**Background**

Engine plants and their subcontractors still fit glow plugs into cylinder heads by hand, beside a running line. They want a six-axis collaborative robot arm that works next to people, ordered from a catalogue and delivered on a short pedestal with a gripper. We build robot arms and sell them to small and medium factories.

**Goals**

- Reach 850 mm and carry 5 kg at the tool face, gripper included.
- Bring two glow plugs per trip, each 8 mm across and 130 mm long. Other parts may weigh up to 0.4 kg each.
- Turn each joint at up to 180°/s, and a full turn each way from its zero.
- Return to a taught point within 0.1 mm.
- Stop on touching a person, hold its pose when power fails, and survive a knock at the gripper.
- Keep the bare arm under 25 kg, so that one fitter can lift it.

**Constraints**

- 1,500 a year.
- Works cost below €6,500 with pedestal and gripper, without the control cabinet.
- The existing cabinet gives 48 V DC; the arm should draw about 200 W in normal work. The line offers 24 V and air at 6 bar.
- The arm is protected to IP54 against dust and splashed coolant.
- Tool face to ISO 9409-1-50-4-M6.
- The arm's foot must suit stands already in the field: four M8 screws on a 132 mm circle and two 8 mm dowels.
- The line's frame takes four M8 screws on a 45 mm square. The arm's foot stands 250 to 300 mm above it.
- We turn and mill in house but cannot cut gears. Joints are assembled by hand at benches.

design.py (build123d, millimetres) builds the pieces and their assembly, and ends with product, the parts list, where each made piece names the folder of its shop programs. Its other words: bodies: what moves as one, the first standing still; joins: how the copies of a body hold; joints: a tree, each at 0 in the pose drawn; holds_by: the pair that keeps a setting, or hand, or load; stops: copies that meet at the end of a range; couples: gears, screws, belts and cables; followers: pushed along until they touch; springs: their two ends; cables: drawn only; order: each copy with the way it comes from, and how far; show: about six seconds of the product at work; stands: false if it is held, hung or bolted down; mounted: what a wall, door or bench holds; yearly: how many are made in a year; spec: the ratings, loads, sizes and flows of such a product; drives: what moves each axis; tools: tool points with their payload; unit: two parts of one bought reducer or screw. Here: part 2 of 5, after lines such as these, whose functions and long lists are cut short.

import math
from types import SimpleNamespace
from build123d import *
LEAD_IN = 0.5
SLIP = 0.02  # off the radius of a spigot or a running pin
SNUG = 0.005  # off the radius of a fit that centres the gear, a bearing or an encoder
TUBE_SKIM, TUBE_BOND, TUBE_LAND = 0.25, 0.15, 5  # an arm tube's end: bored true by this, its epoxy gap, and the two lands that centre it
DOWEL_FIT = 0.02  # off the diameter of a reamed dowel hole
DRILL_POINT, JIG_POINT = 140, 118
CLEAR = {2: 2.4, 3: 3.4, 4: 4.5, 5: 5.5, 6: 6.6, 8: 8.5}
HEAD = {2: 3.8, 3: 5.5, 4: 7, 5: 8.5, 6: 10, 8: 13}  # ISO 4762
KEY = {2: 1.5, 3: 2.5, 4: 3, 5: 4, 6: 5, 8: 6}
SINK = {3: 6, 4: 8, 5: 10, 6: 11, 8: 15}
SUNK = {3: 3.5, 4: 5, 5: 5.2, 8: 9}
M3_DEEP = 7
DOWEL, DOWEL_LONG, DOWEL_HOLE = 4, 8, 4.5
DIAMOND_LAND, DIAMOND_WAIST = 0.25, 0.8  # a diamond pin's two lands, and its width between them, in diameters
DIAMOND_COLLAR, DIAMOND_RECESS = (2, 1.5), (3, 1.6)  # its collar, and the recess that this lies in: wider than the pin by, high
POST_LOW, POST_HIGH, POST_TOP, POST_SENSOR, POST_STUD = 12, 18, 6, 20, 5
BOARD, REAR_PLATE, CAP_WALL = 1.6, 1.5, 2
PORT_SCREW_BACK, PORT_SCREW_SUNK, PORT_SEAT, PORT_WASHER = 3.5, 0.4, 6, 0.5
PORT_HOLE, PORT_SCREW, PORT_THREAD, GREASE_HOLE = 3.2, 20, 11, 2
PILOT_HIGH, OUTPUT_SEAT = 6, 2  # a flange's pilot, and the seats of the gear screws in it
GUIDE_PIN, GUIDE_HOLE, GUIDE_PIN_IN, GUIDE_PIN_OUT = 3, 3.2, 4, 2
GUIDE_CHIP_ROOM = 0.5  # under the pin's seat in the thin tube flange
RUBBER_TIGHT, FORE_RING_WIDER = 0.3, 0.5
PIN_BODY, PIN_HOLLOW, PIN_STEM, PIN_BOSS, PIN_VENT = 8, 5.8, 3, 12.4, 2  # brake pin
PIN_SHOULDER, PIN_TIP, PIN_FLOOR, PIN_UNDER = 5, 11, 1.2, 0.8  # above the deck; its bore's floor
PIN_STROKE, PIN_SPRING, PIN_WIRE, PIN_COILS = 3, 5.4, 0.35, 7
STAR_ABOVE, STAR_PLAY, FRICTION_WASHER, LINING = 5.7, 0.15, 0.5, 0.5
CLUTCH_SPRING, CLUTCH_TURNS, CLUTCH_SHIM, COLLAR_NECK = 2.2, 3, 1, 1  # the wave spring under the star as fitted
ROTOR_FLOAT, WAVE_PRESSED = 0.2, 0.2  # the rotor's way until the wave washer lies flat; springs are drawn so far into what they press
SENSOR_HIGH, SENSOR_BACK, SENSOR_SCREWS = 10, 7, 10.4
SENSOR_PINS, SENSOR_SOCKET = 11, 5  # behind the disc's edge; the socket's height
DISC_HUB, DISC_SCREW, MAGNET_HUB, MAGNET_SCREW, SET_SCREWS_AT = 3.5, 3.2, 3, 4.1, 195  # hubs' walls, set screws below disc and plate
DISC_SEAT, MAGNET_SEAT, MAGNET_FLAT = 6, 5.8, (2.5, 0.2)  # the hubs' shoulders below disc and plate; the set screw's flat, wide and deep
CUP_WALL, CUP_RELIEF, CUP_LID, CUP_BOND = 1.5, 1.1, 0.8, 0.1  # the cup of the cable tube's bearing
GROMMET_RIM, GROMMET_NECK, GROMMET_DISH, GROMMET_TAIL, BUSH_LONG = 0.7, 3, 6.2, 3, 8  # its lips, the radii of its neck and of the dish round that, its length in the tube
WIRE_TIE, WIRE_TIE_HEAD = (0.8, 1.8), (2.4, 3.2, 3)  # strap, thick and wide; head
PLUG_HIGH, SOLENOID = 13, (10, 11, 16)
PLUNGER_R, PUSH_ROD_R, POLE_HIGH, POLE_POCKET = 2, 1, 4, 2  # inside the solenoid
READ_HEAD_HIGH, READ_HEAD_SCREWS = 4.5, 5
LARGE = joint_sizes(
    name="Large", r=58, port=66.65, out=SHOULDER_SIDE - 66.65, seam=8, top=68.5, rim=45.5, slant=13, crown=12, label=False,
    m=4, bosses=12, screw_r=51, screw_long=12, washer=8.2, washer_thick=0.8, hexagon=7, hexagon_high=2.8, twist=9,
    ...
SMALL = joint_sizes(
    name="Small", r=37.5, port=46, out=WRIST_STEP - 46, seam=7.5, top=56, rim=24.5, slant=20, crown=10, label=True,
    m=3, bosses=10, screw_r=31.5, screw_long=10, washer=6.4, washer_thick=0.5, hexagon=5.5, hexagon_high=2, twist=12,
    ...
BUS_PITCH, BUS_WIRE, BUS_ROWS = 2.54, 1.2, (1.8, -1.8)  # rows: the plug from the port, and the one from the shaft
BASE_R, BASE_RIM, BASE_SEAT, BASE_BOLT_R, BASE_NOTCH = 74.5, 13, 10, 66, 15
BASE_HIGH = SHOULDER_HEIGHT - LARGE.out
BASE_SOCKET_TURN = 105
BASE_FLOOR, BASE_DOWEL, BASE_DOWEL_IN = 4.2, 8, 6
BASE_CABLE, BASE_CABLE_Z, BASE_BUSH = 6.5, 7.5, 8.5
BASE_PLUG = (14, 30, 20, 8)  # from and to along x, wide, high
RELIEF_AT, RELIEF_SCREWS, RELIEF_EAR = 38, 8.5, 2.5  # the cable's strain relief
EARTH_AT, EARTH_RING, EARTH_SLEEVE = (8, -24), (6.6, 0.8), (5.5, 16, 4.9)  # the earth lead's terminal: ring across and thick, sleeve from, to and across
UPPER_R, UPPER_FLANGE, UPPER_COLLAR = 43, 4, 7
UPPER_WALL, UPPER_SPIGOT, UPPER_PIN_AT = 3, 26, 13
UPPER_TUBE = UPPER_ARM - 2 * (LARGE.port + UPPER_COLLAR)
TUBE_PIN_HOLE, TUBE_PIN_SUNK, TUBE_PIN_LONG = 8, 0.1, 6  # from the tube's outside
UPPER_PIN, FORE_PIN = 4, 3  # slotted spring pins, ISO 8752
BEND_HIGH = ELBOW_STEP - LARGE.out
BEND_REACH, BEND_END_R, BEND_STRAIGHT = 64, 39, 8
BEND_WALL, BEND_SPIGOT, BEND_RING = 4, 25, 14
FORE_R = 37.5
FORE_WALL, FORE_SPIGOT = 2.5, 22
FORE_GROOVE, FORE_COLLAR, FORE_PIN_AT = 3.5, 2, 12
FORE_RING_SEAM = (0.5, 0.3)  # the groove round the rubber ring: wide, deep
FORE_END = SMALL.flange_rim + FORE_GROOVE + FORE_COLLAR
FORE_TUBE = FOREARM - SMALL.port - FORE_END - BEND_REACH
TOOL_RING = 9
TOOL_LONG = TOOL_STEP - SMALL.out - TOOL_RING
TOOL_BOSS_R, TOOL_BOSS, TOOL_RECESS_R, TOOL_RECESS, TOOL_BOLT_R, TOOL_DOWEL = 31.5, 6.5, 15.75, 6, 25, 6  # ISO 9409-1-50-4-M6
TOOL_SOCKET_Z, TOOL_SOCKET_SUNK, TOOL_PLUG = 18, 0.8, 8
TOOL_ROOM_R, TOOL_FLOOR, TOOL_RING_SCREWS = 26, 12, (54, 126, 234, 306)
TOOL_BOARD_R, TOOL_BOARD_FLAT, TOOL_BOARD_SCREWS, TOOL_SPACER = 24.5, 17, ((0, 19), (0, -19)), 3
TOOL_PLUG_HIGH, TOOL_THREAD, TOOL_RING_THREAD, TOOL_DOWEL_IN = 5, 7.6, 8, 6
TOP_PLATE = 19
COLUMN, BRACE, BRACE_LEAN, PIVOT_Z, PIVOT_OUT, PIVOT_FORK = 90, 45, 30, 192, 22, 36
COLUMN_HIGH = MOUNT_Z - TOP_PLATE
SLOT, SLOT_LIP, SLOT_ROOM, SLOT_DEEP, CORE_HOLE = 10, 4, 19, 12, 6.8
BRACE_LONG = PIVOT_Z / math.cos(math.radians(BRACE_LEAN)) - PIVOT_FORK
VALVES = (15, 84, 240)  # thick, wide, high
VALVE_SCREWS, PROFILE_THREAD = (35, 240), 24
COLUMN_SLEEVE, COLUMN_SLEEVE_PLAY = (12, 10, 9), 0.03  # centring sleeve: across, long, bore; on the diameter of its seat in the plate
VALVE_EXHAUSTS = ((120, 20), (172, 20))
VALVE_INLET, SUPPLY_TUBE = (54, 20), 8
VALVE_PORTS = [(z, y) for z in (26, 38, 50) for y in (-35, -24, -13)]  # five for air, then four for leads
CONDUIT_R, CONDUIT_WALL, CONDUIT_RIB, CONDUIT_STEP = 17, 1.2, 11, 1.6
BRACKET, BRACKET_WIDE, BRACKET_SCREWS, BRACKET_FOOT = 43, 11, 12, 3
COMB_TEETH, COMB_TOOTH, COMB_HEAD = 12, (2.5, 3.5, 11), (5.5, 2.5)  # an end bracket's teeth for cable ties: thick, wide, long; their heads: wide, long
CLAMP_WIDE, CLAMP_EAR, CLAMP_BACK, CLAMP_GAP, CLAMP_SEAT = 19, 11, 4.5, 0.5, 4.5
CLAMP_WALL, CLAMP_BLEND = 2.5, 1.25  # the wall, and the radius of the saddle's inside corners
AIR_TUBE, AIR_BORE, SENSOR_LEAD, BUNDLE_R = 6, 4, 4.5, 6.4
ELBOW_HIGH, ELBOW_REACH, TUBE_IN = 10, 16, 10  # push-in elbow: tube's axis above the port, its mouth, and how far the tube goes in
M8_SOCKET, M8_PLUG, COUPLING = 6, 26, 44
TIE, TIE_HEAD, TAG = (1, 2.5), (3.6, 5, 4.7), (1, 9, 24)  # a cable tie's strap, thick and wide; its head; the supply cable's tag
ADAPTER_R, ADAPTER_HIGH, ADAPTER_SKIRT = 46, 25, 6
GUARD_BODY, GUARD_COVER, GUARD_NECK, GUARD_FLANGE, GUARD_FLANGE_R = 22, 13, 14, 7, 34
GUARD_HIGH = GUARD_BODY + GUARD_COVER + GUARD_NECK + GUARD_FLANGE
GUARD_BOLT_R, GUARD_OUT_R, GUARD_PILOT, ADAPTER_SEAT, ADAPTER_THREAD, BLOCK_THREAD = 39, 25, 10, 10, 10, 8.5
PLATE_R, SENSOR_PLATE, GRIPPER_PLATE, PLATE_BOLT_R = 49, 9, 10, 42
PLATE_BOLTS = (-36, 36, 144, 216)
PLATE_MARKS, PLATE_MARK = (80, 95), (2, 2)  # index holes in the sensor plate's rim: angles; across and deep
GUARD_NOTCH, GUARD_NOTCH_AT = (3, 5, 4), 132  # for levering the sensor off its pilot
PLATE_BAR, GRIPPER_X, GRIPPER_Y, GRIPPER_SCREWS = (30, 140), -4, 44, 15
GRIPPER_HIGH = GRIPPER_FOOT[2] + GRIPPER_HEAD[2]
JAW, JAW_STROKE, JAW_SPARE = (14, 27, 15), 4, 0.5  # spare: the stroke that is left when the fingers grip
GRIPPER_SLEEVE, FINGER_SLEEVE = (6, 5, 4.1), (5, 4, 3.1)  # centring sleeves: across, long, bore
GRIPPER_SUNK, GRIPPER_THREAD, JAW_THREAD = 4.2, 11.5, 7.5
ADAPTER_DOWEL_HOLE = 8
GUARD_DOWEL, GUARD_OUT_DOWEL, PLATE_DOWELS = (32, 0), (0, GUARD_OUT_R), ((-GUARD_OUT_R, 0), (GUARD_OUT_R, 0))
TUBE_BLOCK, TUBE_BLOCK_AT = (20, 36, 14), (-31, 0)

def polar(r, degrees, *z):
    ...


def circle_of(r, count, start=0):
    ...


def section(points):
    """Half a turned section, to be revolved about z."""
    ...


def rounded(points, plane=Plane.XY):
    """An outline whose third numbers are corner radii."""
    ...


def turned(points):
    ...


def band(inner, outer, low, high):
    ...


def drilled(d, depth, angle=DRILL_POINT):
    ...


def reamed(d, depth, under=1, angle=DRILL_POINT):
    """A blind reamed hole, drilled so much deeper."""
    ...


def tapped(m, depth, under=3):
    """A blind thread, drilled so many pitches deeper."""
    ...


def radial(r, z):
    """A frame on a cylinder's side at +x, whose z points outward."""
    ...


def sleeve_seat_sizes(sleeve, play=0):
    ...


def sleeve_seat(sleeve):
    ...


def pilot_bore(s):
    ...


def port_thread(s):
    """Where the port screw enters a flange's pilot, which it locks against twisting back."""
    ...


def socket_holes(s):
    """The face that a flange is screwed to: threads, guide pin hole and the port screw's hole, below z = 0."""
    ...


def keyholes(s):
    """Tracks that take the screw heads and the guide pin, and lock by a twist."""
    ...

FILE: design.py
def bearing_outer(bore, outer, wide):
    lip, ball, ring = bore + 0.3 * (outer - bore) + 0.08, 0.2 * (outer - bore), outer - 0.3 * (outer - bore)
    return turned([(lip, 0.4), (ring, 0.4), (ring, 0), (outer, 0, 0.3), (outer, wide, 0.3), (ring, wide), (ring, wide - 0.4), (lip, wide - 0.4), (lip, wide / 2 + ball), (lip + ball, wide / 2), (lip, wide / 2 - ball)])


def wave_washer(s):
    """Presses the rotor against the rear bearing harder than the wave generator pulls; drawn a little higher than its gap."""
    wave, outer = (ROTOR_FLOAT + WAVE_PRESSED) / 2, s.bearing[1]
    edges = [Edge.make_spline([polar(r, a, wave + wave * math.cos(math.radians(s.waves * a))) for a in range(0, 360, 9)], periodic=True) for r in (outer - 2, outer - 0.2)]
    with BuildPart() as washer:
        extrude(Face.make_surface_from_curves(*edges), amount=s.wave_thick, dir=(0, 0, 1))
    return washer.part


def brake_lining(s):
    return turned(band(s.bearing[0] + STAR_PLAY, s.friction_r, 0, LINING))


def clutch_spring(s):
    """Flat wire, waved and wound crest to crest, that presses the brake star between its linings; drawn a little higher than its gap."""
    inner, thick, waves = s.clutch_spring
    layer, halves = (CLUTCH_SPRING + WAVE_PRESSED) / CLUTCH_TURNS, round(2 * waves)
    peaks = [k // halves * layer + k % 2 * (layer - thick - SLIP) for k in range(CLUTCH_TURNS * halves)]
    run = [(360 * (k + n / 4) / halves, a + (b - a) * math.sin(math.pi * n / 8) ** 2) for k, (a, b) in enumerate(zip(peaks, peaks[1:])) for n in range(4)]
    edges = [Edge.make_spline([polar(r, degrees, z) for degrees, z in run], parameters=list(range(len(run)))) for r in (inner, s.friction_r)]
    with BuildPart() as spring:
        extrude(Face.make_surface_from_curves(*edges), amount=thick, dir=(0, 0, 1))
    return spring.part


def clutch_shim(s):
    return turned(band(s.bearing[0] + 0.05, s.shim_r, 0, CLUTCH_SHIM))


def circlip(s, inner):
    """DIN 471."""
    thick, lug, back = s.clip_size
    with BuildPart() as ring:
        with BuildSketch():
            with Locations((0, 0.2 * back)):
                Circle(inner + 0.8 * back)
            Rectangle(3 * lug, inner + lug, align=(Align.CENTER, Align.MAX))
            Circle(inner + lug - 0.1, mode=Mode.INTERSECT)
            Circle(inner, mode=Mode.SUBTRACT)
            Rectangle(lug, 2 * inner, align=(Align.CENTER, Align.MAX), mode=Mode.SUBTRACT)
            with Locations(*[(x, -math.sqrt((inner + lug / 2) ** 2 - lug**2)) for x in (-lug, lug)]):
                Circle(0.85, mode=Mode.SUBTRACT)
        extrude(amount=thick)
    return ring.part


def encoder_disc(s):
    """The shaft's shoulder sets it in the middle of the sensor's fork."""
    hub = s.shaft_r + DISC_HUB
    with BuildPart() as disc:
        revolve(section([(s.shaft_r, s.disc - DISC_SEAT, 0.1), (hub, s.disc - DISC_SEAT), (hub, s.disc - 0.3), (s.disc_r, s.disc - 0.3), (s.disc_r, s.disc + 0.3), (s.shaft_r, s.disc + 0.3)]), Axis.Z)
        with Locations(Pos(0, 0, s.disc - DISC_SCREW) * Rot(0, 90, 0)):
            add(turned(band(0, 1.5, 0, hub + 1)), mode=Mode.SUBTRACT)
    return disc.part


def magnet_ring(s):
    """What run-out it keeps is mapped against the motor's encoder when the joint is zeroed."""
    hub, low, level, high = s.tube_r + MAGNET_HUB, s.plate - MAGNET_SEAT, s.plate - MAGNET_SCREW, s.plate - 0.6
    with BuildPart() as ring:
        revolve(section([(s.tube_r, low, 0.15), (hub, low), (hub, level + 1.3), (s.magnet_r, level + 1.3), (s.magnet_r, high), (s.tube_r, high)]), Axis.Z)
        with Locations(radial(0, level)):
            add(turned(band(0, 1, 0, hub + 1)), mode=Mode.SUBTRACT)
    return ring.part


def wire_bush(s, grip):
    """Holds the wires where they leave the output flange: its bore is under the packed bundle's size, and the tube squeezes its slit shut on them."""
    bore, seat = grip / 2, s.tube_r - s.tube_wall + RUBBER_TIGHT
    return turned([(bore, -1, 0.8), (seat + 1.2, -1, 0.3), (seat + 1.2, 0), (seat, 0), (seat, BUSH_LONG, 0.5), (bore, BUSH_LONG, 0.8)])


def wire_grommet(s, grip):
    """Slit to go over the four wires, and buttoned into the bearing cup's lid; its bore is under the packed bundle's size, and a tie draws its neck tight on them."""
    bore, seat, tail = grip / 2, s.tube_r + RUBBER_TIGHT, s.tube_r - s.tube_wall - 0.8
    under, top = -CUP_LID - GROMMET_RIM, s.tie - s.cup_top + WIRE_TIE_HEAD[2] / 2
    dish = [(GROMMET_DISH, GROMMET_RIM), (GROMMET_DISH, GROMMET_RIM - s.tie_sunk)] if s.tie_sunk else []
    return turned([(bore, under - GROMMET_TAIL, 0.8), (tail, under - GROMMET_TAIL, 0.4), (tail, under), (seat + 0.5, under, 0.4), (seat + 0.5, -CUP_LID), (seat, -CUP_LID), (seat, 0), (seat + 1.2, 0),
                   (seat + 1.2, GROMMET_RIM, 0.3), *dish, (GROMMET_NECK, GROMMET_RIM - s.tie_sunk), (GROMMET_NECK, top, 0.2), (bore, top, 0.6)])


def make_encoder_sensor():
    """A fork that straddles the disc, whose edge lies at x = 0; its pins plug into the board."""
    with BuildPart() as sensor:
        extrude(rounded([(-4, -6), (3, -13.5), (12, -13.5, 2), (12, 13.5, 2), (3, 13.5), (-4, 6)]), amount=SENSOR_HIGH)
        with Locations((-4, 0, SENSOR_HIGH / 2)):
            Box(10, 30, 1.8, mode=Mode.SUBTRACT)
        with Locations((SENSOR_BACK, -SENSOR_SCREWS), (SENSOR_BACK, SENSOR_SCREWS)):
            Hole(1.6)
        with Locations((SENSOR_PINS, 0, 0)):
            with GridLocations(0, BUS_PITCH, 1, 5):
                Box(0.6, 0.6, SENSOR_SOCKET, align=(Align.CENTER, Align.CENTER, Align.MAX))
    return sensor.part


def make_encoder_socket():
    with BuildPart() as socket:
        with BuildSketch():
            Rectangle(2.5, 5 * BUS_PITCH)
            with GridLocations(0, BUS_PITCH, 1, 5):
                Rectangle(0.6, 0.6, mode=Mode.SUBTRACT)
        extrude(amount=SENSOR_SOCKET)
    return socket.part


def make_output_encoder_head():
    """Hangs under the rear plate; the magnet ring's rim lies at x = 0."""
    with BuildPart() as head:
        with BuildSketch():
            with Locations((4.7, 0)):
                RectangleRounded(8.4, 15, 1)
        extrude(amount=-READ_HEAD_HIGH)
        with Locations((5, -READ_HEAD_SCREWS), (5, READ_HEAD_SCREWS)):
            Hole(1)
    return head.part


def make_brake_solenoid():
    (deep, wide, high), rod, guide = SOLENOID, PUSH_ROD_R + 0.05, PLUNGER_R + 0.05
    with BuildPart() as frame:
        Box(deep, wide, high, align=(Align.CENTER, Align.CENTER, Align.MIN))
        with Locations((0, 0, high / 2)):
            Box(deep, wide - 2, high - 2, mode=Mode.SUBTRACT)
            Cylinder(4.2, high - 2)
        revolve(section([(0, 0), (1.8, 0), (1.8, POLE_POCKET), (rod, POLE_POCKET), (rod, POLE_HIGH), (guide, POLE_HIGH), (guide, high), (0, high)]), Axis.Z, mode=Mode.SUBTRACT)
    return frame.part


def make_brake_solenoid_plunger():
    """Drawn switched on, with the brake free; the collar on its brass push rod ends its way out."""
    tip, collar, high = PIN_TIP - POST_LOW - BOARD, POLE_POCKET - PIN_STROKE, SOLENOID[2]
    return turned([(0, tip), (PIN_STEM / 2, tip), (PIN_STEM / 2, collar), (PUSH_ROD_R, collar), (PUSH_ROD_R, POLE_HIGH), (PLUNGER_R, POLE_HIGH), (PLUNGER_R, high + 1),
                   (2.5, high + 1), (2.5, high + 2.5, 0.4), (0, high + 2.5)])


def connector(poles, pitch, deep, high=PLUG_HIGH):
    """A board header with its keyed plug in place; the poles run along y."""
    wide = poles * pitch + 0.4
    with BuildPart() as plug:
        Box(deep, wide, high, align=(Align.CENTER, Align.CENTER, Align.MIN))
        with BuildSketch(Plane.XY.offset(0.22 * high)):  # where plug and header part
            Rectangle(deep + 1, wide + 1)
            Rectangle(deep - 0.6, wide - 0.6, mode=Mode.SUBTRACT)
        extrude(amount=0.3, mode=Mode.SUBTRACT)
        with Locations((-deep / 2, 0, 0)):  # key and latch
            Box(1.4, wide / 2, 0.7 * high, align=(Align.CENTER, Align.CENTER, Align.MIN))
        with Locations((deep / 2, 0, high / 2)):
            with GridLocations(0, pitch, 1, poles):
                Box(0.8, pitch * 0.35, 0.25 * high, mode=Mode.SUBTRACT)
    return plug.part


def make_spade_terminal():
    """A board tab with its insulated receptacle."""
    with BuildPart() as spade:
        Box(6.3, 1.6, 3, align=(Align.CENTER, Align.CENTER, Align.MIN))
        with BuildSketch(Plane.XY.offset(2)):
            RectangleRounded(8.4, 4, 1)
        extrude(amount=7)
        with BuildSketch(Plane.XY.offset(9)):
            Circle(1.9)
        extrude(amount=PLUG_HIGH - 9)
    return spade.part


# ================================================================ fasteners
def socket_screw(m, long):
    """ISO 4762."""
    with BuildPart() as screw:
        revolve(section([(0, -long), (m / 2, -long, 0.12 * m), (m / 2, 0), (HEAD[m] / 2, 0), (HEAD[m] / 2, m, 0.1 * m), (0, m)]), Axis.Z)
        with BuildSketch(Plane.XY.offset(m)):
            RegularPolygon(KEY[m] / 2, 6, major_radius=False)
        extrude(amount=-0.55 * m, mode=Mode.SUBTRACT)
    return screw.part


def lobed_recess(d, lobes, level):
    with BuildSketch(Plane.XY.offset(level)) as recess:
        Polygon(*[polar(d * (0.3 if k % 2 else 0.48) * (0.6 if k % 2 and lobes == 4 else 1), 180 * k / lobes) for k in range(2 * lobes)], align=None)
    return recess.sketch


def pan_screw(d, long, lobes=6, point=0.3):
    """A pan head with a six-lobe or cross recess."""
    head, high = 0.94 * d, 0.8 * d
    with BuildPart() as screw:
        revolve(rounded([(0, -long), (d / 2 - 0.4 * point, -long), (d / 2, point - long), (d / 2, 0), (head, 0), (head, high, 0.35 * d), (0, high)], Plane.XZ), Axis.Z)
        extrude(lobed_recess(d, lobes, high), amount=-0.55 * high, mode=Mode.SUBTRACT)
    return screw.part


def washer_screw(m, long):
    """ISO 14579, a six-lobe cylinder head, with a captive washer."""
    tip, washer, high = PORT_WASHER - long, HEAD[m] / 2 + 0.2, PORT_WASHER + m
    with BuildPart() as screw:
        revolve(section([(0, tip), (m / 2, tip, 0.12 * m), (m / 2, 0), (washer, 0), (washer, PORT_WASHER), (HEAD[m] / 2, PORT_WASHER), (HEAD[m] / 2, high, 0.12 * m), (0, high)]), Axis.Z)
        extrude(lobed_recess(m, 6, high), amount=-0.45 * m, mode=Mode.SUBTRACT)
    return screw.part


def set_screw(m, long):
    """ISO 4026."""
    with BuildPart() as screw:
        revolve(section([(0, -long), (m / 2, -long, 0.12 * m), (m / 2, 0), (0, 0)]), Axis.Z)
        with BuildSketch():
            RegularPolygon({2: 0.9, 3: 1.5}[m] / 2, 6, major_radius=False)
        extrude(amount=-0.39 * long, mode=Mode.SUBTRACT)
    return screw.part


def connection_screw(s):
    """A hexagon screw with a captive washer."""
    tip = s.washer_thick - s.screw_long
    with BuildPart() as screw:
        revolve(section([(0, tip), (s.m / 2, tip, 0.12 * s.m), (s.m / 2, 0), (s.washer / 2, 0), (s.washer / 2, s.washer_thick), (0, s.washer_thick)]), Axis.Z)
        with BuildSketch(Plane.XY.offset(s.washer_thick)):
            RegularPolygon(s.hexagon / 2, 6, major_radius=False, rotation=30)
        extrude(amount=s.hexagon_high)
    return screw.part


def post(long, across=5.5):
    """A male-female M3 standoff."""
    with BuildPart() as standoff:
        with BuildSketch():
            RegularPolygon(across / 2, 6, major_radius=False, rotation=30)
        extrude(amount=long)
        revolve(section([(0, -POST_STUD), (1.5, -POST_STUD, 0.3), (1.5, 0), (0, 0)]), Axis.Z)
        with Locations((0, 0, long)):
            Hole(1.5, min(M3_DEEP, long - 1))
    return standoff.part


def dowel(d, long):
    return turned([(0, 0), (d / 2, 0, 0.1 * d), (d / 2, long, 0.1 * d), (0, long)])


def diamond_pin(d, reach):
    """Its shank is pressed in up to the collar, which the mating face traps. Its head, below z = 0, bears only on two lands, at +y and -y:
    it clocks a piece whose pilot lies along x."""
    half = [(DIAMOND_LAND * d / 2, -d / 2), (DIAMOND_WAIST * d / 2, 0), (DIAMOND_LAND * d / 2, d / 2)]
    head, collar, high = (d - DOWEL_FIT) / 2, (d + DIAMOND_COLLAR[0]) / 2, DIAMOND_COLLAR[1]
    with BuildPart() as pin:
        revolve(section([(0, -reach), (head, -reach, 0.1 * d), (head, 0), (collar, 0), (collar, high), (d / 2, high), (d / 2, high + reach, 0.1 * d), (0, high + reach)]), Axis.Z)
        with BuildSketch():
            Circle(d)
            Polygon(*half, *[(-x, -y) for x, y in half], align=None, mode=Mode.SUBTRACT)
        extrude(amount=-reach, mode=Mode.SUBTRACT)
    return pin.part


def collar_recess(d):
    """Diameter and depth."""
    return d + DIAMOND_RECESS[0], DIAMOND_RECESS[1]


def spring_pin_hollow(d):
    with BuildSketch() as hollow:
        Circle(0.3 * d)
        Rectangle(0.12 * d, d, align=(Align.CENTER, Align.MAX))
        Circle(d / 2, mode=Mode.INTERSECT)
    return hollow.sketch


def spring_pin(d):
    """ISO 8752, as it sits. Its slot faces round the tube, so it is stiff against twist and gives along the tube."""
    with BuildPart() as pin:
        Cylinder(d / 2, TUBE_PIN_LONG, align=(Align.CENTER, Align.CENTER, Align.MAX))
        chamfer(pin.edges().filter_by(GeomType.CIRCLE), 0.1 * d)
        extrude(spring_pin_hollow(d), amount=-TUBE_PIN_LONG, mode=Mode.SUBTRACT)
    return pin.part


def pin_filling(d):
    """Epoxy that shuts a spring pin's bore and slot against dust and splash."""
    with BuildPart() as filling:
        extrude(spring_pin_hollow(d), amount=-TUBE_PIN_LONG)
    return filling.part


def centring_sleeve(across, long, bore):
    """Round a screw, half in each of the two pieces that meet at z = 0."""
    r = across / 2 - SNUG
    return turned([(bore / 2, -long / 2), (r, -long / 2, 0.04 * across), (r, long / 2, 0.04 * across), (bore / 2, long / 2)])


# ================================================================ base plate, tubes, bend and tool flange
BASE_SOCKET = Pos(0, 0, BASE_HIGH) * Rot(0, 0, BASE_SOCKET_TURN)


def base_plate_profile():
    return [(0, 0), (BASE_R, 0, LEAD_IN), (BASE_R, BASE_RIM, 0.8), (LARGE.r + 4, BASE_RIM), (LARGE.r, BASE_RIM + 4), (LARGE.r, BASE_HIGH, 0.3), (LARGE.pilot_r, BASE_HIGH, LEAD_IN), (LARGE.pilot_r, BASE_FLOOR), (0, BASE_FLOOR)]


def make_base_plate():
    with BuildPart() as plate:
        revolve(section(base_plate_profile()), Axis.Z)
        with BuildSketch(Plane.XY.offset(BASE_SEAT)):
            with PolarLocations(BASE_BOLT_R + 10, 4, 45):
                SlotCenterToCenter(20, BASE_NOTCH)
        extrude(amount=BASE_HIGH, mode=Mode.SUBTRACT)
        with PolarLocations(BASE_BOLT_R, 4, 45):
            Hole(CLEAR[8] / 2)
        with Locations(*[Pos(x, y) * Rot(180, 0, 0) for x, y in circle_of(BASE_BOLT_R, 2, 90)]):
            add(reamed(BASE_DOWEL + SLIP, BASE_DOWEL_IN + 1), mode=Mode.SUBTRACT)
        with Locations(BASE_SOCKET):
            add(socket_holes(LARGE), mode=Mode.SUBTRACT)
        with Locations(Plane(origin=(BASE_R, 0, BASE_CABLE_Z), z_dir=(1, 0, 0))):
            add(drilled(BASE_BUSH, BASE_R - LARGE.pilot_r + 1), mode=Mode.SUBTRACT)
        with Locations(*relief_screws(), EARTH_AT):
            Hole(1.5)
    return plate.part


def relief_screws():
    return [(RELIEF_AT, y) for y in (-RELIEF_SCREWS, RELIEF_SCREWS)]


def make_cable_clamp():
    """Presses the supply cable, which runs along x, onto the base plate's floor."""
    r, centre = BASE_CABLE / 2, BASE_CABLE / 2 - RUBBER_TIGHT
    with BuildPart() as clamp:
        with BuildSketch(Plane.YZ):
            Rectangle(2 * RELIEF_SCREWS + 7, 2 * RELIEF_EAR)
            SlotCenterToCenter(2 * centre, 2 * r + 4, rotation=90)
            SlotCenterToCenter(2 * centre, 2 * r, rotation=90, mode=Mode.SUBTRACT)
        extrude(amount=3.5, both=True)
        split(bisect_by=Plane.XY, keep=Keep.TOP)
        with Locations((0, -RELIEF_SCREWS), (0, RELIEF_SCREWS)):
            Hole(CLEAR[3] / 2)
    return clamp.part


def make_base_plug():
    near, far, wide, high = BASE_PLUG
    with BuildPart() as plug:
        with BuildSketch():
            with Locations(((near + far) / 2, 0)):
                RectangleRounded(far - near, wide, 1)
        extrude(amount=high)
        with Locations(((near + far) / 2, 0, high)):
            Box(0.4, wide, 1, mode=Mode.SUBTRACT)
            Box(9, 4, 2)
    return plug.part


def make_earth_terminal():
    """A crimped ring terminal; its lead leaves along x."""
    (ring, thick), (near, far, sleeve) = EARTH_RING, EARTH_SLEEVE
    with BuildPart() as terminal:
        with BuildSketch():
            Circle(ring / 2)
            Rectangle(2 * near, ring / 2, align=(Align.MIN, Align.CENTER))
            Circle(1.6, mode=Mode.SUBTRACT)
        extrude(amount=thick)
        with Locations(radial(0, sleeve / 2 + 0.1)):
            add(turned([(0, near), (sleeve / 2, near, 0.4), (sleeve / 2, far, 0.2), (LARGE.wire / 2, far), (LARGE.wire / 2, far - 5), (0, far - 5)]))
    return terminal.part


def tube_profile(r, wall, long, spigots):
    """Each end is bored in two steps: its spigot centres at the mouth and at the tip, with the epoxy between."""
    bore = r - wall + TUBE_SKIM
    near, far = ([(bore + TUBE_BOND, 0, LEAD_IN), (bore + TUBE_BOND, deep - TUBE_LAND - 1), (bore, deep - TUBE_LAND), (bore, deep + 1), (r - wall, deep + 2)] for deep in spigots)
    return [(r, 0, 0.2), (r, long, 0.2), *[(x, long - z, *edge) for x, z, *edge in far], *near[::-1]]


def tube_spigot(r, wall, root, long, slope=1):
    """The side of a spigot for such a tube, from root to tip."""
    tip = r - wall + TUBE_SKIM - SLIP
    return [(tip + TUBE_BOND, root), (tip + TUBE_BOND, root + TUBE_LAND), (tip, root + TUBE_LAND + slope), (tip, root + long, 0.8)]


def tube_pin(r, along, degrees=180):
    """Where a spring pin clocks a tube on its spigot, backs the epoxy, and joins the two metals."""
    return Rot(0, 0, degrees) * radial(r, along)


UPPER_TUBE_SIZES = UPPER_R, UPPER_WALL, UPPER_TUBE, (UPPER_SPIGOT, UPPER_SPIGOT)
FORE_TUBE_SIZES = FORE_R, FORE_WALL, FORE_TUBE, (FORE_SPIGOT, BEND_SPIGOT)
UPPER_PINS = [tube_pin(UPPER_R, along) for along in (UPPER_PIN_AT, UPPER_TUBE - UPPER_PIN_AT)]  # on the side toward the base's axis
FORE_PINS = [tube_pin(FORE_R, FORE_PIN_AT), tube_pin(FORE_R, FORE_TUBE - FORE_PIN_AT, 0)]  # the elbow's is on the far side


def arm_tube(sizes, pins, pin):
    with BuildPart() as tube:
        revolve(section(tube_profile(*sizes)), Axis.Z)
        with Locations(*pins):
            Hole(pin / 2, TUBE_PIN_HOLE)
    return tube.part


def make_upper_arm_tube():
    return arm_tube(UPPER_TUBE_SIZES, UPPER_PINS, UPPER_PIN)


def tube_flange_profile():
    bore, top = UPPER_R - 2 * UPPER_WALL, UPPER_COLLAR + UPPER_SPIGOT
    return [(bore, -PILOT_HIGH, 1), (LARGE.pilot_r - SLIP, -PILOT_HIGH, LEAD_IN), (LARGE.pilot_r - SLIP, 0), (LARGE.r, 0, 0.3), (LARGE.r, UPPER_FLANGE, LEAD_IN), (UPPER_R + 2.5, UPPER_FLANGE),
            (UPPER_R + 0.3, UPPER_COLLAR), *tube_spigot(UPPER_R, UPPER_WALL, UPPER_COLLAR, UPPER_SPIGOT), (bore, top, LEAD_IN)]


def make_tube_flange():
    with BuildPart() as flange:
        revolve(section(tube_flange_profile()), Axis.Z)
        with Locations(*[polar(LARGE.screw_r, a) for a in LARGE.screws]):
            Hole(CLEAR[LARGE.m] / 2)
        with Locations(Pos(-LARGE.screw_r, 0) * Rot(180, 0, 0)):
            add(reamed(GUIDE_PIN + DOWEL_FIT, GUIDE_PIN_OUT + 0.1, GUIDE_CHIP_ROOM), mode=Mode.SUBTRACT)
        with Locations(port_thread(LARGE)):
            Hole(1.5, PORT_THREAD)
        with Locations(Pos(0, 0, UPPER_COLLAR) * UPPER_PINS[0]):
            Hole(UPPER_PIN / 2, TUBE_PIN_HOLE)
    return flange.part


def bend_slices(wall=0):
    """Round sections that fan from the elbow's face to the forearm, and shrink on the way."""
    x, z = BEND_REACH - 2, BEND_HIGH - BEND_STRAIGHT
    slices = []
    for degrees in range(0, 91, 10):
        c, n = polar(1, degrees)
        inner = Vector(x - (x - LARGE.r) * c, 0, z - (z - BEND_END_R) * n)
        outer = Vector(x - (x + LARGE.r) * c, 0, z - (z + BEND_END_R) * n)
        r = (inner - outer).length / 2 - wall
        plane = Plane(origin=(inner + outer) / 2, x_dir=inner - outer, z_dir=(inner - outer).cross(Vector(0, 1, 0)))
        slices.append(Face(Wire([Edge.make_circle(r, plane, start, start + 120) for start in (0, 120, 240)])))
    return slices


BEND_SPOUT = Plane(origin=(BEND_REACH, 0, 0), x_dir=(0, 0, 1), z_dir=(1, 0, 0))
BEND_SEAT = tube_spigot(FORE_R, FORE_WALL, 0, BEND_SPIGOT, 0)
BEND_SEAT_R = BEND_SEAT[-1][0]
BEND_PIN = BEND_SPOUT.location * FORE_PINS[0]
BEND_BORE = FORE_R - FORE_WALL - BEND_WALL


def bend_skin(stock=0):
    """The bend's outside; the casting has stock on its face and its spigot."""
    seat = [(BEND_SEAT_R + stock, stock), (BEND_SEAT_R + stock, BEND_SPIGOT + stock, 0.8)] if stock else BEND_SEAT
    with BuildPart() as skin:
        loft(bend_slices())
        revolve(section(band(0, LARGE.r, BEND_HIGH - BEND_STRAIGHT, BEND_HIGH + stock)), Axis.Z)
        with Locations(BEND_SPOUT):
            add(turned([(0, -2), (BEND_END_R, -2), (BEND_END_R, stock / 2), *seat, (0, BEND_SPIGOT + stock)]))
    return skin.part


def bend_room(beyond=1):
    """The cored hollow, which leaves a ring for the screws and stands out beyond both ends."""
    ring = BEND_HIGH - BEND_RING
    with BuildPart() as room:
        loft(bend_slices(BEND_WALL))
        revolve(section([(LARGE.pilot_r - 2, BEND_HIGH), (LARGE.pilot_r - 2, ring + 2), (LARGE.r + 8, ring - 5), (LARGE.r + 8, BEND_HIGH)]), Axis.Z, mode=Mode.SUBTRACT)
        revolve(section(band(0, LARGE.pilot_r - 1.5, ring - 2, BEND_HIGH + beyond)), Axis.Z)
        with Locations(BEND_SPOUT):
            add(turned([(BEND_BORE - 1, 0), (BEND_BORE - 1, -4), (BEND_END_R + 6, -16), (BEND_END_R + 6, 0)]), mode=Mode.SUBTRACT)
            add(turned(band(0, BEND_BORE, -8, BEND_SPIGOT + beyond)))
    return room.part


BEND_SOCKET = Pos(0, 0, BEND_HIGH)


def make_elbow_bend():
    with BuildPart() as bend:
        add(bend_skin())
        add(bend_room(), mode=Mode.SUBTRACT)
        with Locations(BEND_SOCKET):
            add(pilot_bore(LARGE), mode=Mode.SUBTRACT)
            add(socket_holes(LARGE), mode=Mode.SUBTRACT)
        with Locations(BEND_PIN):
            Hole(FORE_PIN / 2, TUBE_PIN_HOLE)
    return bend.part


def make_forearm_tube():
    return arm_tube(FORE_TUBE_SIZES, FORE_PINS, FORE_PIN)


def forearm_end_profile():
    s, top = SMALL, FORE_END + FORE_SPIGOT
    bore, root, back = s.pilot_r - 3.5, s.pilot_r, s.flange_rim + FORE_GROOVE
    return [(bore, -PILOT_HIGH, LEAD_IN), (s.pilot_r - SLIP, -PILOT_HIGH, LEAD_IN), (s.pilot_r - SLIP, 0), (s.r, 0, 0.3), (s.r, s.flange_rim), (root, s.flange_rim), (root, back), (s.r, back),
            (s.r, FORE_END, 0.2), *tube_spigot(FORE_R, FORE_WALL, FORE_END, FORE_SPIGOT), (BEND_BORE + 0.5, top, LEAD_IN), (BEND_BORE + 0.5, FORE_END + 3), (bore, FORE_END + 3, LEAD_IN)]


def make_forearm_end():
    with BuildPart() as spool:
        revolve(section(forearm_end_profile()), Axis.Z)
        extrude(keyholes(SMALL), amount=SMALL.flange_rim, dir=(0, 0, 1), mode=Mode.SUBTRACT)
        with Locations(port_thread(SMALL)):
            Hole(1.5, PORT_THREAD)
        with Locations(Pos(0, 0, FORE_END) * FORE_PINS[0]):
            Hole(FORE_PIN / 2, TUBE_PIN_HOLE)
    return spool.part


FORE_RING = (SMALL.screw_r + SMALL.washer / 2, SMALL.r, SMALL.flange_rim - FORE_RING_WIDER / 2, SMALL.flange_rim + FORE_GROOVE + FORE_RING_WIDER / 2)


def forearm_ring_seam():
    (wide, deep), middle = FORE_RING_SEAM, SMALL.flange_rim + FORE_GROOVE / 2
    return SMALL.r - deep, SMALL.r, middle - wide / 2, middle + wide / 2


def tool_ring_profile():
    s = SMALL
    return [(s.pilot_r, 0, LEAD_IN), (s.pilot_r, -PILOT_HIGH - 0.5), (TOOL_ROOM_R - 2, -PILOT_HIGH - 0.5), (TOOL_ROOM_R - 2, -TOOL_RING - 1.5, 0.3), (TOOL_ROOM_R - SLIP, -TOOL_RING - 1.5, 0.4), (TOOL_ROOM_R - SLIP, -TOOL_RING),
            (s.r, -TOOL_RING, 0.2), (s.r, 0, 0.3)]

def make_tool_ring():
    s = SMALL
    with BuildPart() as ring:
        revolve(section(tool_ring_profile()), Axis.Z)
        add(socket_holes(s)[len(s.screws):], mode=Mode.SUBTRACT)
        with Locations(*[polar(s.screw_r, a) for a in s.screws]):
            Hole(s.m / 2)
        with Locations(*[polar(s.screw_r + 0.5, a) for a in TOOL_RING_SCREWS]):
            CounterBoreHole(CLEAR[3] / 2, SINK[3] / 2, SUNK[3])
    return ring.part


def tool_flange_profile():
    r = SMALL.r
    return [(TOOL_PLUG / 2, TOOL_RECESS), (TOOL_RECESS_R, TOOL_RECESS), (TOOL_RECESS_R, 0, LEAD_IN), (TOOL_BOSS_R - SLIP, 0, LEAD_IN), (TOOL_BOSS_R - SLIP, TOOL_BOSS), (r, TOOL_BOSS, 2.5), (r, TOOL_LONG, 0.2),
            (TOOL_ROOM_R, TOOL_LONG, LEAD_IN), (TOOL_ROOM_R, TOOL_FLOOR), (TOOL_PLUG / 2, TOOL_FLOOR)]


def make_tool_flange():
    """The tool face, ISO 9409-1-50-4-M6, lies on z = 0."""
    with BuildPart() as flange:
        revolve(section(tool_flange_profile()), Axis.Z)
        with Locations(Rot(180, 0, 0)):
            with PolarLocations(TOOL_BOLT_R, 4, 45):
                add(tapped(6, TOOL_THREAD, 2), mode=Mode.SUBTRACT)
            with Locations((TOOL_BOLT_R, 0)):
                add(reamed(TOOL_DOWEL, TOOL_DOWEL_IN + 0.5), mode=Mode.SUBTRACT)
        with Locations(*[polar(SMALL.screw_r + 0.5, a, TOOL_LONG) for a in TOOL_RING_SCREWS]):
            add(tapped(3, TOOL_RING_THREAD), mode=Mode.SUBTRACT)
        with Locations(*[(x, y, TOOL_FLOOR) for x, y in TOOL_BOARD_SCREWS]):
            add(tapped(3, M3_DEEP), mode=Mode.SUBTRACT)
        with Locations(Plane(origin=(SMALL.r, 0, TOOL_SOCKET_Z), z_dir=(1, 0, 0))):
            CounterBoreHole(4, 5, TOOL_SOCKET_SUNK, SMALL.r - TOOL_ROOM_R + 2)
    return flange.part


def make_tool_socket():
    """M8, eight pins."""
    ridges = [(r, 2 + 0.5 * k) for k, r in enumerate([3.6, 4] * 6)]
    with BuildPart() as socket:
        revolve(section([(0, -11), (4, -11, 0.4), (4, 0), (4.7, 0), (4.7, 1.5), (3.6, 1.5), *ridges, (3.6, 8), (2.9, 8), (2.9, 3), (0, 3)]), Axis.Z)
        with Locations((0, 0, 5), *[(x, y, 5) for x, y in circle_of(1.9, 7)]):
            Cylinder(0.3, 4)
    return socket.part


def make_tool_flange_plug():
    """Its head is dished, and its barb catches behind the flange's floor."""
    r, head, tip = TOOL_PLUG / 2, TOOL_RECESS - 1, TOOL_FLOOR + 1.8
    return turned([(0, head + 0.4), (r - 1.6, head + 0.4), (r - 0.7, head), (r + 2, head, 0.5), (r + 2, TOOL_RECESS), (r, TOOL_RECESS), (r, TOOL_FLOOR), (r + 0.3, TOOL_FLOOR + 0.2),
                   (r - 0.3, tip), (r - 0.7, tip), (r - 0.7, TOOL_RECESS), (0, TOOL_RECESS)])


def tool_board_outline():
    with BuildSketch() as card:
        Circle(TOOL_BOARD_R)
        with Locations((TOOL_BOARD_FLAT, 0)):
            Rectangle(TOOL_BOARD_R, 2 * TOOL_BOARD_R, align=(Align.MIN, Align.CENTER), mode=Mode.SUBTRACT)
        with Locations(*TOOL_BOARD_SCREWS):
            Circle(1.6, mode=Mode.SUBTRACT)
    return card.sketch


def make_tool_board():
    with BuildPart() as card:
        extrude(tool_board_outline(), amount=BOARD)
    return card.part


# ================================================================ pedestal
def profile_cores(side):
    return [(0, 0)] if side == BRACE else circle_of(BRACE * math.sqrt(0.5), 4, 45)


def column_sleeves():
    """Two opposite cores locate the plate."""
    return profile_cores(COLUMN)[::2]


def slotted_profile(side):
    """An aluminium profile of the 45 series, slot 10."""
    half = [(SLOT / 2, 1), (SLOT / 2, -SLOT_LIP), (SLOT_ROOM / 2, -SLOT_LIP), (SLOT_ROOM / 2, 4 - SLOT_DEEP), (SLOT_ROOM / 2 - 4, -SLOT_DEEP)]
    with BuildSketch() as profile:
        RectangleRounded(side, side, 3)
        with Locations(*[Rot(0, 0, a) * Pos(x, side / 2) for a in (0, 90, 180, 270) for x in ((0,) if side == BRACE else (-BRACE / 2, BRACE / 2))]):
            Polygon(*[(-x, y) for x, y in half], *half[::-1], align=None, mode=Mode.SUBTRACT)
        with Locations(*profile_cores(side)):
            Circle(CORE_HOLE / 2, mode=Mode.SUBTRACT)
        with GridLocations(side - 13, side - 13, 2, 2):
            RectangleRounded(8, 8, 1, mode=Mode.SUBTRACT)
        if side > BRACE:
            RectangleRounded(side - 6, 20, 2, mode=Mode.SUBTRACT)
            RectangleRounded(20, side - 6, 2, mode=Mode.SUBTRACT)
    return profile.sketch


def make_pedestal_column():
    """Its four cores are tapped at both ends: for the plate, and for the line's frame below."""
    seat, deep = sleeve_seat_sizes(COLUMN_SLEEVE)
    with BuildPart() as column:
        extrude(slotted_profile(COLUMN), amount=COLUMN_HIGH)
        with Locations(*[(x, y, COLUMN_HIGH) for x, y in profile_cores(COLUMN)]):
            Hole(4, PROFILE_THREAD)
        with Locations(*[(x, y, COLUMN_HIGH) for x, y in column_sleeves()]):
            add(turned([(0, 0), (seat / 2 + 0.3, 0), (seat / 2, -0.3), (seat / 2, -deep), (0, -deep)]), mode=Mode.SUBTRACT)
        with Locations(*profile_cores(COLUMN)):
            Hole(4, PROFILE_THREAD)
    return column.part


def make_pedestal_brace():
    """Its tapped end lies on z = 0."""
    with BuildPart() as brace:
        extrude(slotted_profile(BRACE), amount=-2 * BRACE_LONG)
        split(bisect_by=Plane(origin=(0, 0, -BRACE_LONG), z_dir=(math.tan(math.radians(BRACE_LEAN)), 0, 1)), keep=Keep.TOP)
        Hole(4, PROFILE_THREAD)
    return brace.part


def top_plate_profile():
    return [(20, 0, 1), (BASE_R, 0, 0.8), (BASE_R, TOP_PLATE, LEAD_IN), (20, TOP_PLATE, 1)]


def make_pedestal_plate():
    with BuildPart() as plate:
        revolve(section(top_plate_profile()), Axis.Z)
        with Locations((0, 0, TOP_PLATE)):
            with PolarLocations(BASE_BOLT_R, 4, 45):
                Hole(4)
            with PolarLocations(BASE_BOLT_R, 2, 90):
                Hole((BASE_DOWEL - DOWEL_FIT) / 2)
            with Locations(*profile_cores(COLUMN)):
                CounterBoreHole(CLEAR[8] / 2, SINK[8] / 2, SUNK[8])
        with Locations(*[Pos(x, y) * Rot(180, 0, 0) for x, y in column_sleeves()]):
            add(reamed(*sleeve_seat_sizes(COLUMN_SLEEVE, COLUMN_SLEEVE_PLAY)), mode=Mode.SUBTRACT)
    return plate.part


PIVOT_FOOT = Rot(0, -BRACE_LEAN, 0) * Pos(0, 0, -PIVOT_FORK)


def make_pivot_joint():
    """Locked at the brace's lean; the pivot lies on y, the column toward -x."""
    with BuildPart() as pivot:
        with BuildSketch(Plane.XZ):
            Circle(19)
            Rectangle(PIVOT_OUT, 38, align=(Align.MAX, Align.CENTER))
        extrude(amount=16, both=True)
        with BuildSketch(Plane.XZ.offset(16), Plane.XZ.offset(-BRACE / 2)):
            Circle(20.5)
            with Locations(Rot(0, 0, BRACE_LEAN)):
                Rectangle(40, PIVOT_FORK, align=(Align.CENTER, Align.MAX))
        extrude(amount=BRACE / 2 - 16)
        with Locations((6, 0, 0)):
            Box(2 * PIVOT_OUT, 22, 50, mode=Mode.SUBTRACT)
        with Locations(PIVOT_FOOT):
            Box(40, BRACE, 8, align=(Align.CENTER, Align.CENTER, Align.MIN))
            Hole(CLEAR[8] / 2, 9)
        with Locations(Plane.YZ.offset(-PIVOT_OUT)):
            Hole(CLEAR[8] / 2, 7)
        with Locations(Rot(90, 0, 0), Rot(-90, 0, 0)):
            add(turned([(0, BRACE / 2), (9, BRACE / 2), (9, BRACE / 2 + 5, 3), (0, BRACE / 2 + 5)]))
    return pivot.part


def slot_nut(m, holes):
    """Bears under the slot's lips, on z = 0; the slot runs along x."""
    with BuildPart() as nut:
        with BuildSketch(Plane.YZ):
            Polygon((-9, 0), (-9, -3.5), (-5.5, -7), (5.5, -7), (9, -3.5), (9, 0), (4.8, 0), (4.8, 3), (-4.8, 3), (-4.8, 0), align=None)
        extrude(amount=max(holes) + 9, both=True)
        with Locations(*[(x, 0) for x in holes]):
            Hole(m / 2)
    return nut.part


def make_valve_terminal():
    """Its back lies on z = 0, the column's foot at x = 0."""
    thick, wide, high = VALVES
    with BuildPart() as valves:
        with Locations((COLUMN_HIGH - 2, 0, 0)):
            Box(high, wide, thick, align=(Align.MAX, Align.CENTER, Align.MIN))
        with Locations(*[(z, BRACE / 2, thick) for z in VALVE_SCREWS]):
            CounterBoreHole(CLEAR[8] / 2, SINK[8] / 2, SUNK[8])
        with Locations(*[(*fitting, thick) for fitting in (VALVE_INLET, *VALVE_EXHAUSTS)]):
            add(turned([(0, 0), (6, 0), (6, 14), (7.5, 14), (7.5, 36), (6, 36), (6, 40), (SUPPLY_TUBE / 2, 40), (SUPPLY_TUBE / 2, 30), (0, 30)]))
        for k, port in enumerate(VALVE_PORTS):
            with Locations((*port, thick)):
                add(turned(band(0, 5, 0, 2)))
                Hole((AIR_TUBE if k < 5 else SENSOR_LEAD) / 2, TUBE_IN - 2)
    return valves.part


# ================================================================ conduit and holders
def clamp_body(r, top, inset=0):
    """Half a tube clamp, the tube along y: the strap, or with a top the saddle that carries the bracket."""
    ear, low = r + CLAMP_EAR - inset, -1 if inset else CLAMP_GAP
    high, narrow = (top, BRACKET_WIDE + 1) if top else (r + CLAMP_BACK, CLAMP_WIDE - 1.8)
    with BuildPart() as body:
        if top:
            side = [(ear, low), (ear - 1, 15, 20), (BRACKET / 2 - inset / 2, top - inset)]
            extrude(rounded(side + [(-x, *rest) for x, *rest in side[::-1]], Plane.XZ), amount=CLAMP_WIDE, both=True)
        else:
            with BuildSketch(Plane.XZ):
                with BuildLine():
                    ThreePointArc((-ear, low), (0, high - inset), (ear, low))
                    Line((ear, low), (-ear, low))
                make_face()
            extrude(amount=CLAMP_WIDE, both=True)
        with BuildSketch(Plane.YZ):
            Polygon((inset - CLAMP_WIDE / 2, -2), (CLAMP_WIDE / 2 - inset, -2), (narrow / 2 - inset, high + 1), (inset - narrow / 2, high + 1), align=None)
        extrude(amount=2 * r, both=True, mode=Mode.INTERSECT)
    return body.part


def clamp_screws(r):
    return [(way * (r + CLAMP_EAR / 2 - 0.5), 0) for way in (-1, 1)]


def clamp_outside(r, top):
    with BuildPart() as outside:
        add(clamp_body(r, top))
        if top:
            with Locations((-BRACKET_SCREWS, 0), (BRACKET_SCREWS, 0)):
                add(turned([(0, top - 11), (1.06, top - 11), (1.17, top), (0, top)]), mode=Mode.SUBTRACT)
        else:
            with Locations(*clamp_screws(r)):
                add(turned([(0, CLAMP_SEAT), (3.6, CLAMP_SEAT), (4.2, r), (0, r)]), mode=Mode.SUBTRACT)
    return outside.part


def clamp_room(r, top):
    """The tube's seat, the coring behind it and the screw holes."""
    with BuildPart() as room:
        add(clamp_body(r, top, CLAMP_WALL))
        if top:
            flanks, roof = room.faces().sort_by(SortBy.AREA)[-2:], room.faces().sort_by(Axis.Z)[-1]
            fillet([edge for edge in room.edges() if edge.center().Z > 0 and edge in flanks.edges() + roof.edges()], CLAMP_BLEND)
        with Locations(*clamp_screws(r)):
            add(turned([(0, -2), (3.5 if top else 5.2, -2), (4.1 if top else 5.9, r + 10), (0, r + 10)]), mode=Mode.SUBTRACT)
        if top:
            with Locations((-BRACKET_SCREWS, 0), (BRACKET_SCREWS, 0)):
                add(turned([(0, top - 13), (4.25, top - 13), (4.5, top), (0, top)]), mode=Mode.SUBTRACT)
        Cylinder(r, 2 * CLAMP_WIDE, rotation=(90, 0, 0))
        with Locations(*clamp_screws(r)):
            add(turned([(0, 0), (1.45, 0), (1.28, 17), (0, 17)] if top else [(0, 0), (2.05, 0), (1.95, CLAMP_SEAT), (0, CLAMP_SEAT)]))
    return room.part


def clamp_half(r, top=None):
    with BuildPart() as half:
        add(clamp_outside(r, top))
        add(clamp_room(r, top), mode=Mode.SUBTRACT)
    return half.part


def make_conduit_bracket():
    """Stands on z = 0, and squeezes a rib of the conduit, which runs along y."""
    with BuildPart() as bracket:
        with BuildSketch(Plane.XZ):
            with Locations((0, BRACKET / 2)):
                RectangleRounded(BRACKET, BRACKET, 3)
                Circle(CONDUIT_R - 0.3, mode=Mode.SUBTRACT)
        extrude(amount=BRACKET_WIDE / 2, both=True)
        with Locations(*[(x, 0, z) for x in (-BRACKET / 2, BRACKET / 2) for z in (12, 31)]):  # latch and hinge panels
            Box(2, BRACKET_WIDE - 4, 15, mode=Mode.SUBTRACT)
        with Locations((-BRACKET_SCREWS, 0, BRACKET), (BRACKET_SCREWS, 0, BRACKET)):
            CounterBoreHole(CLEAR[3] / 2, SINK[3] / 2 + 0.2, BRACKET - BRACKET_FOOT)
    return bracket.part


def make_end_bracket():
    """The bracket with a ring of teeth toward +y, to which the lines are tied."""
    (thick, wide, long), (head, tip) = COMB_TOOTH, COMB_HEAD
    with BuildPart() as bracket:
        add(make_conduit_bracket())
        for start, width in ((0, wide), (long - tip, head)):
            with BuildSketch(Plane((0, BRACKET_WIDE / 2 + start, BRACKET / 2), x_dir=(1, 0, 0), z_dir=(0, 1, 0))):
                with PolarLocations(CONDUIT_R + 0.5 + thick / 2, COMB_TEETH, 180 / COMB_TEETH):
                    Rectangle(thick, width)
            extrude(amount=long - start)
    return bracket.part


def cable_tie(r, under, head_at, strap=TIE, head=TIE_HEAD):
    """Round a cable or a bundle along z, which reaches so far toward -y."""
    thick, wide = strap
    with BuildSketch() as bundle:
        Circle(r)
        if under < r:
            split(bisect_by=Plane.XZ.offset(under), keep=Keep.BOTTOM)
    with BuildPart() as tie:
        with BuildSketch():
            offset(bundle.sketch, amount=thick, mode=Mode.ADD)
            add(bundle.sketch, mode=Mode.SUBTRACT)
        extrude(amount=wide / 2, both=True)
        with PolarLocations(r + head[0] / 2 + 0.1, 1, head_at):
            Box(*head)
    return tie.part


def make_tube_tie():
    return cable_tie(BUNDLE_R + AIR_TUBE / 2, AIR_TUBE / 2, 90)


def make_tag_tie():
    return cable_tie(BASE_CABLE / 2 - RUBBER_TIGHT, BASE_CABLE / 2, -110)


def make_wire_tie():
    return cable_tie(GROMMET_NECK - RUBBER_TIGHT, GROMMET_NECK, 180, WIRE_TIE, WIRE_TIE_HEAD)


def make_cable_tag():
    """Its tie runs through the eye on its back."""
    eye = TIE[0] + 1
    with BuildPart() as tag:
        with BuildSketch(Plane.YZ.offset(BASE_CABLE / 2 - 1)):
            Rectangle(TAG[1] / 4, TIE[1] + 3)
        extrude(amount=eye + 1)
        with BuildSketch(Plane.YZ.offset(BASE_CABLE / 2 + eye)):
            RectangleRounded(*TAG[1:], 1)
        extrude(amount=TAG[0])
        add(make_tag_tie(), mode=Mode.SUBTRACT)
    return tag.part


def across(path, along):
    """The plane square to a path, so far along it."""
    at, way = path.position_at(along / path.length), path.tangent_at(along / path.length)
    return Plane(origin=at, x_dir=Vector(0, 1, 0).cross(way), z_dir=way)


def conduit(path):
    """A held length of the ribbed conduit; its free loops are among the cables."""
    ribs = round(path.length / CONDUIT_RIB)
    pitch = path.length / ribs
    steps = [(pitch * (k + share), CONDUIT_R - less) for k in range(ribs) for share, less in ((0, CONDUIT_STEP), (0.08, 0), (0.6, 0.3))] + [(path.length, CONDUIT_R - CONDUIT_STEP)]
    rings = [(across(path, along), r) for along, r in steps]
    bore = [(rings[0][0].offset(-1), rings[0][1]), *rings[1:-1], (rings[-1][0].offset(1), rings[-1][1])]
    with BuildPart() as hose:
        add(Solid.make_loft([Wire.make_circle(r, plane) for plane, r in rings], ruled=True), clean=False)
        add(Solid.make_loft([Wire.make_circle(r - CONDUIT_WALL, plane) for plane, r in bore], ruled=True), clean=False, mode=Mode.SUBTRACT)
    return hose.part


# ================================================================ gripper
def tool_adapter_profile():
    return [(GUARD_PILOT, 0, LEAD_IN), (TOOL_BOSS_R, 0), (TOOL_BOSS_R, -ADAPTER_SKIRT, LEAD_IN), (SMALL.r, -ADAPTER_SKIRT, LEAD_IN), (SMALL.r, 0), (SMALL.r + 1.5, 3), (ADAPTER_R - 1.5, 6), (ADAPTER_R, 9),
            (ADAPTER_R, ADAPTER_HIGH, 0.3), (GUARD_PILOT, ADAPTER_HIGH, LEAD_IN)]


def make_tool_adapter():
    with BuildPart() as adapter:
        revolve(section(tool_adapter_profile()), Axis.Z)
        with Locations((0, 0, ADAPTER_HIGH)):
            with PolarLocations(TOOL_BOLT_R, 4, 45):
                CounterBoreHole(CLEAR[6] / 2, SINK[6] / 2, ADAPTER_HIGH - ADAPTER_SEAT)
            with PolarLocations(GUARD_BOLT_R, 6, 30):
                add(tapped(4, ADAPTER_THREAD), mode=Mode.SUBTRACT)
            with Locations(GUARD_DOWEL):
                add(reamed(DOWEL - DOWEL_FIT, DOWEL_HOLE), mode=Mode.SUBTRACT)
        with Locations(Pos(TOOL_BOLT_R, 0) * Rot(180, 0, 0)):
            add(drilled(*collar_recess(TOOL_DOWEL), 180), mode=Mode.SUBTRACT)
            add(reamed(TOOL_DOWEL - DOWEL_FIT, ADAPTER_DOWEL_HOLE), mode=Mode.SUBTRACT)
    return adapter.part


GUARD_PORT = Rot(0, 0, 100) * Pos(ADAPTER_R - 1, 0, 10) * Rot(0, 90, 0)
GUARD_SOCKET = Rot(0, 0, 195) * Pos(ADAPTER_R + 8, 0, 14) * Rot(0, 90, 0)


def make_collision_sensor():
    cover = GUARD_BODY + GUARD_COVER
    with BuildPart() as guard:
        revolve(section([(0, -3), (GUARD_PILOT - SLIP, -3, LEAD_IN), (GUARD_PILOT - SLIP, 0), (ADAPTER_R, 0, 0.3), (ADAPTER_R, GUARD_BODY, 0.4), (ADAPTER_R - 0.8, GUARD_BODY), (ADAPTER_R - 0.8, cover, 1.5), (0, cover)]), Axis.Z)
        with Locations((0, 0, cover)):
            with PolarLocations(GUARD_BOLT_R, 6, 30):
                Hole(CLEAR[4] / 2)
        with BuildSketch(Plane.XY.offset(cover)):
            with PolarLocations(GUARD_BOLT_R + 5, 6, 30):
                SlotCenterToCenter(10, SINK[4])
        extrude(amount=-8, mode=Mode.SUBTRACT)
        with Locations(GUARD_DOWEL):
            Hole((DOWEL + DOWEL_FIT) / 2, DOWEL_HOLE)
        with PolarLocations(ADAPTER_R, 1, GUARD_NOTCH_AT):
            Box(*GUARD_NOTCH, align=(Align.MAX, Align.CENTER, Align.MIN), mode=Mode.SUBTRACT)
        with Locations(GUARD_PORT):
            add(turned([(0, -6), (2.5, -6), (2.5, 0), (6, 0), (6, 2), (0, 2)]), mode=Mode.SUBTRACT)
        with Locations(GUARD_SOCKET):  # M8 x 1, IEC 61076-2-104
            add(turned([(0, -10), (6.5, -10), (6.5, 0, LEAD_IN), (4, 0), (4, M8_SOCKET, LEAD_IN), (0, M8_SOCKET)]))
    return guard.part


def make_sensor_plug():
    r, mouth = SENSOR_LEAD / 2, M8_SOCKET + 1.5
    return turned([(4, 0), (5.5, 0, 0.5), (5.5, 10, 0.5), (4.7, 10), (4.7, 19), (3.2, M8_PLUG), (r, M8_PLUG), (r, M8_PLUG - 6), (0, M8_PLUG - 6), (0, mouth), (4, mouth)])


def make_collision_sensor_flange():
    cover, neck = GUARD_BODY + GUARD_COVER, GUARD_HIGH - GUARD_FLANGE
    with BuildPart() as flange:
        revolve(section([(0, cover), (13, cover), (13, neck), (GUARD_FLANGE_R, neck, 0.5), (GUARD_FLANGE_R, GUARD_HIGH - 1.5), (GUARD_FLANGE_R - 2, GUARD_HIGH - 1.5), (GUARD_FLANGE_R - 2, GUARD_HIGH),
                         (GUARD_PILOT - SLIP, GUARD_HIGH), (GUARD_PILOT - SLIP, GUARD_HIGH + 3, LEAD_IN), (0, GUARD_HIGH + 3)]), Axis.Z)
        with PolarLocations(GUARD_OUT_R, 4, 45):
            Hole(2.5)
        with Locations((*GUARD_OUT_DOWEL, GUARD_HIGH)):
            Hole((DOWEL + DOWEL_FIT) / 2, DOWEL_HOLE)
    return flange.part


def sensor_plate_profile():
    return [(GUARD_PILOT, 0, LEAD_IN), (PLATE_R, 0, LEAD_IN), (PLATE_R, SENSOR_PLATE, LEAD_IN), (GUARD_PILOT, SENSOR_PLATE, LEAD_IN)]


def make_sensor_plate():
    with BuildPart() as plate:
        revolve(section(sensor_plate_profile()), Axis.Z)
        with Locations((0, 0, SENSOR_PLATE)):
            with PolarLocations(GUARD_OUT_R, 4, 45):
                CounterBoreHole(CLEAR[5] / 2, SINK[5] / 2, SUNK[5])
            with Locations(*[polar(PLATE_BOLT_R, a) for a in PLATE_BOLTS]):
                Hole(2.5)
            with Locations(GUARD_OUT_DOWEL, *PLATE_DOWELS):
                Hole((DOWEL - DOWEL_FIT) / 2)
        with Locations(Pos(*GUARD_OUT_DOWEL) * Rot(180, 0, 0)):
            add(drilled(*collar_recess(DOWEL), 180), mode=Mode.SUBTRACT)
        with Locations(*plate_marks()):
            add(drilled(*PLATE_MARK, JIG_POINT), mode=Mode.SUBTRACT)
    return plate.part


def plate_marks():
    return [Rot(0, 0, a) * radial(PLATE_R, SENSOR_PLATE / 2) for a in PLATE_MARKS]


def gripper_screws():
    return [(GRIPPER_X, y + step) for y in (-GRIPPER_Y, GRIPPER_Y) for step in (-GRIPPER_SCREWS, GRIPPER_SCREWS)]


def tube_block_screws():
    return [(TUBE_BLOCK_AT[0], TUBE_BLOCK_AT[1] + y) for y in (-6, 6)]


def gripper_plate_outline():
    with BuildSketch() as plate:
        Circle(PLATE_R)
        with Locations((GRIPPER_X, 0)):
            Rectangle(*PLATE_BAR)
        fillet([v for v in plate.vertices() if abs(v.Y) > 1], 7)
    return plate.sketch


def make_gripper_plate():
    with BuildPart() as plate:
        extrude(gripper_plate_outline(), amount=GRIPPER_PLATE)
        with Locations(*[polar(PLATE_BOLT_R, a, GRIPPER_PLATE) for a in PLATE_BOLTS]):
            CounterBoreHole(CLEAR[5] / 2, SINK[5] / 2, SUNK[5])
        for screws, sunk in ((gripper_screws(), GRIPPER_SUNK), (tube_block_screws(), SUNK[4])):
            with Locations(*[Pos(x, y) * Rot(180, 0, 0) for x, y in screws]):
                CounterBoreHole(CLEAR[4] / 2, SINK[4] / 2, sunk)
        with Locations(*[(x, y, GRIPPER_PLATE) for x, y in gripper_screws()]):
            add(sleeve_seat(GRIPPER_SLEEVE), mode=Mode.SUBTRACT)
        with Locations(*[Pos(x, y) * Rot(180, 0, 0) for x, y in PLATE_DOWELS]):
            add(reamed(DOWEL + DOWEL_FIT, DOWEL_HOLE), mode=Mode.SUBTRACT)
    return plate.part


def make_tube_block():
    deep, wide, high = TUBE_BLOCK
    with BuildPart() as block:
        Box(deep, wide, high, align=(Align.CENTER, Align.CENTER, Align.MIN))
        with Locations(*[Pos(0, y - TUBE_BLOCK_AT[1]) * Rot(180, 0, 0) for _, y in tube_block_screws()]):
            add(tapped(4, BLOCK_THREAD), mode=Mode.SUBTRACT)
        with Locations(*[Pos(-deep / 2, y, high / 2) * Rot(0, -90, 0) for y in (-BRACKET_SCREWS, BRACKET_SCREWS)]):
            add(tapped(3, BLOCK_THREAD), mode=Mode.SUBTRACT)
    return block.part


def jaw_section(play=0):
    """The jaw's toothed guide."""
    wide, _, high = JAW
    with BuildSketch(Plane.XZ) as guide:
        with Locations((0, GRIPPER_HIGH + 1 - high / 2)):
            Rectangle(wide + 2 * play, high + 2 * play)
        with Locations(*[(0, GRIPPER_HIGH - z) for z in (6, 9.2, 12.4)]):
            Rectangle(wide + 5 + 2 * play, 1.6 + 2 * play)
    return guide.sketch
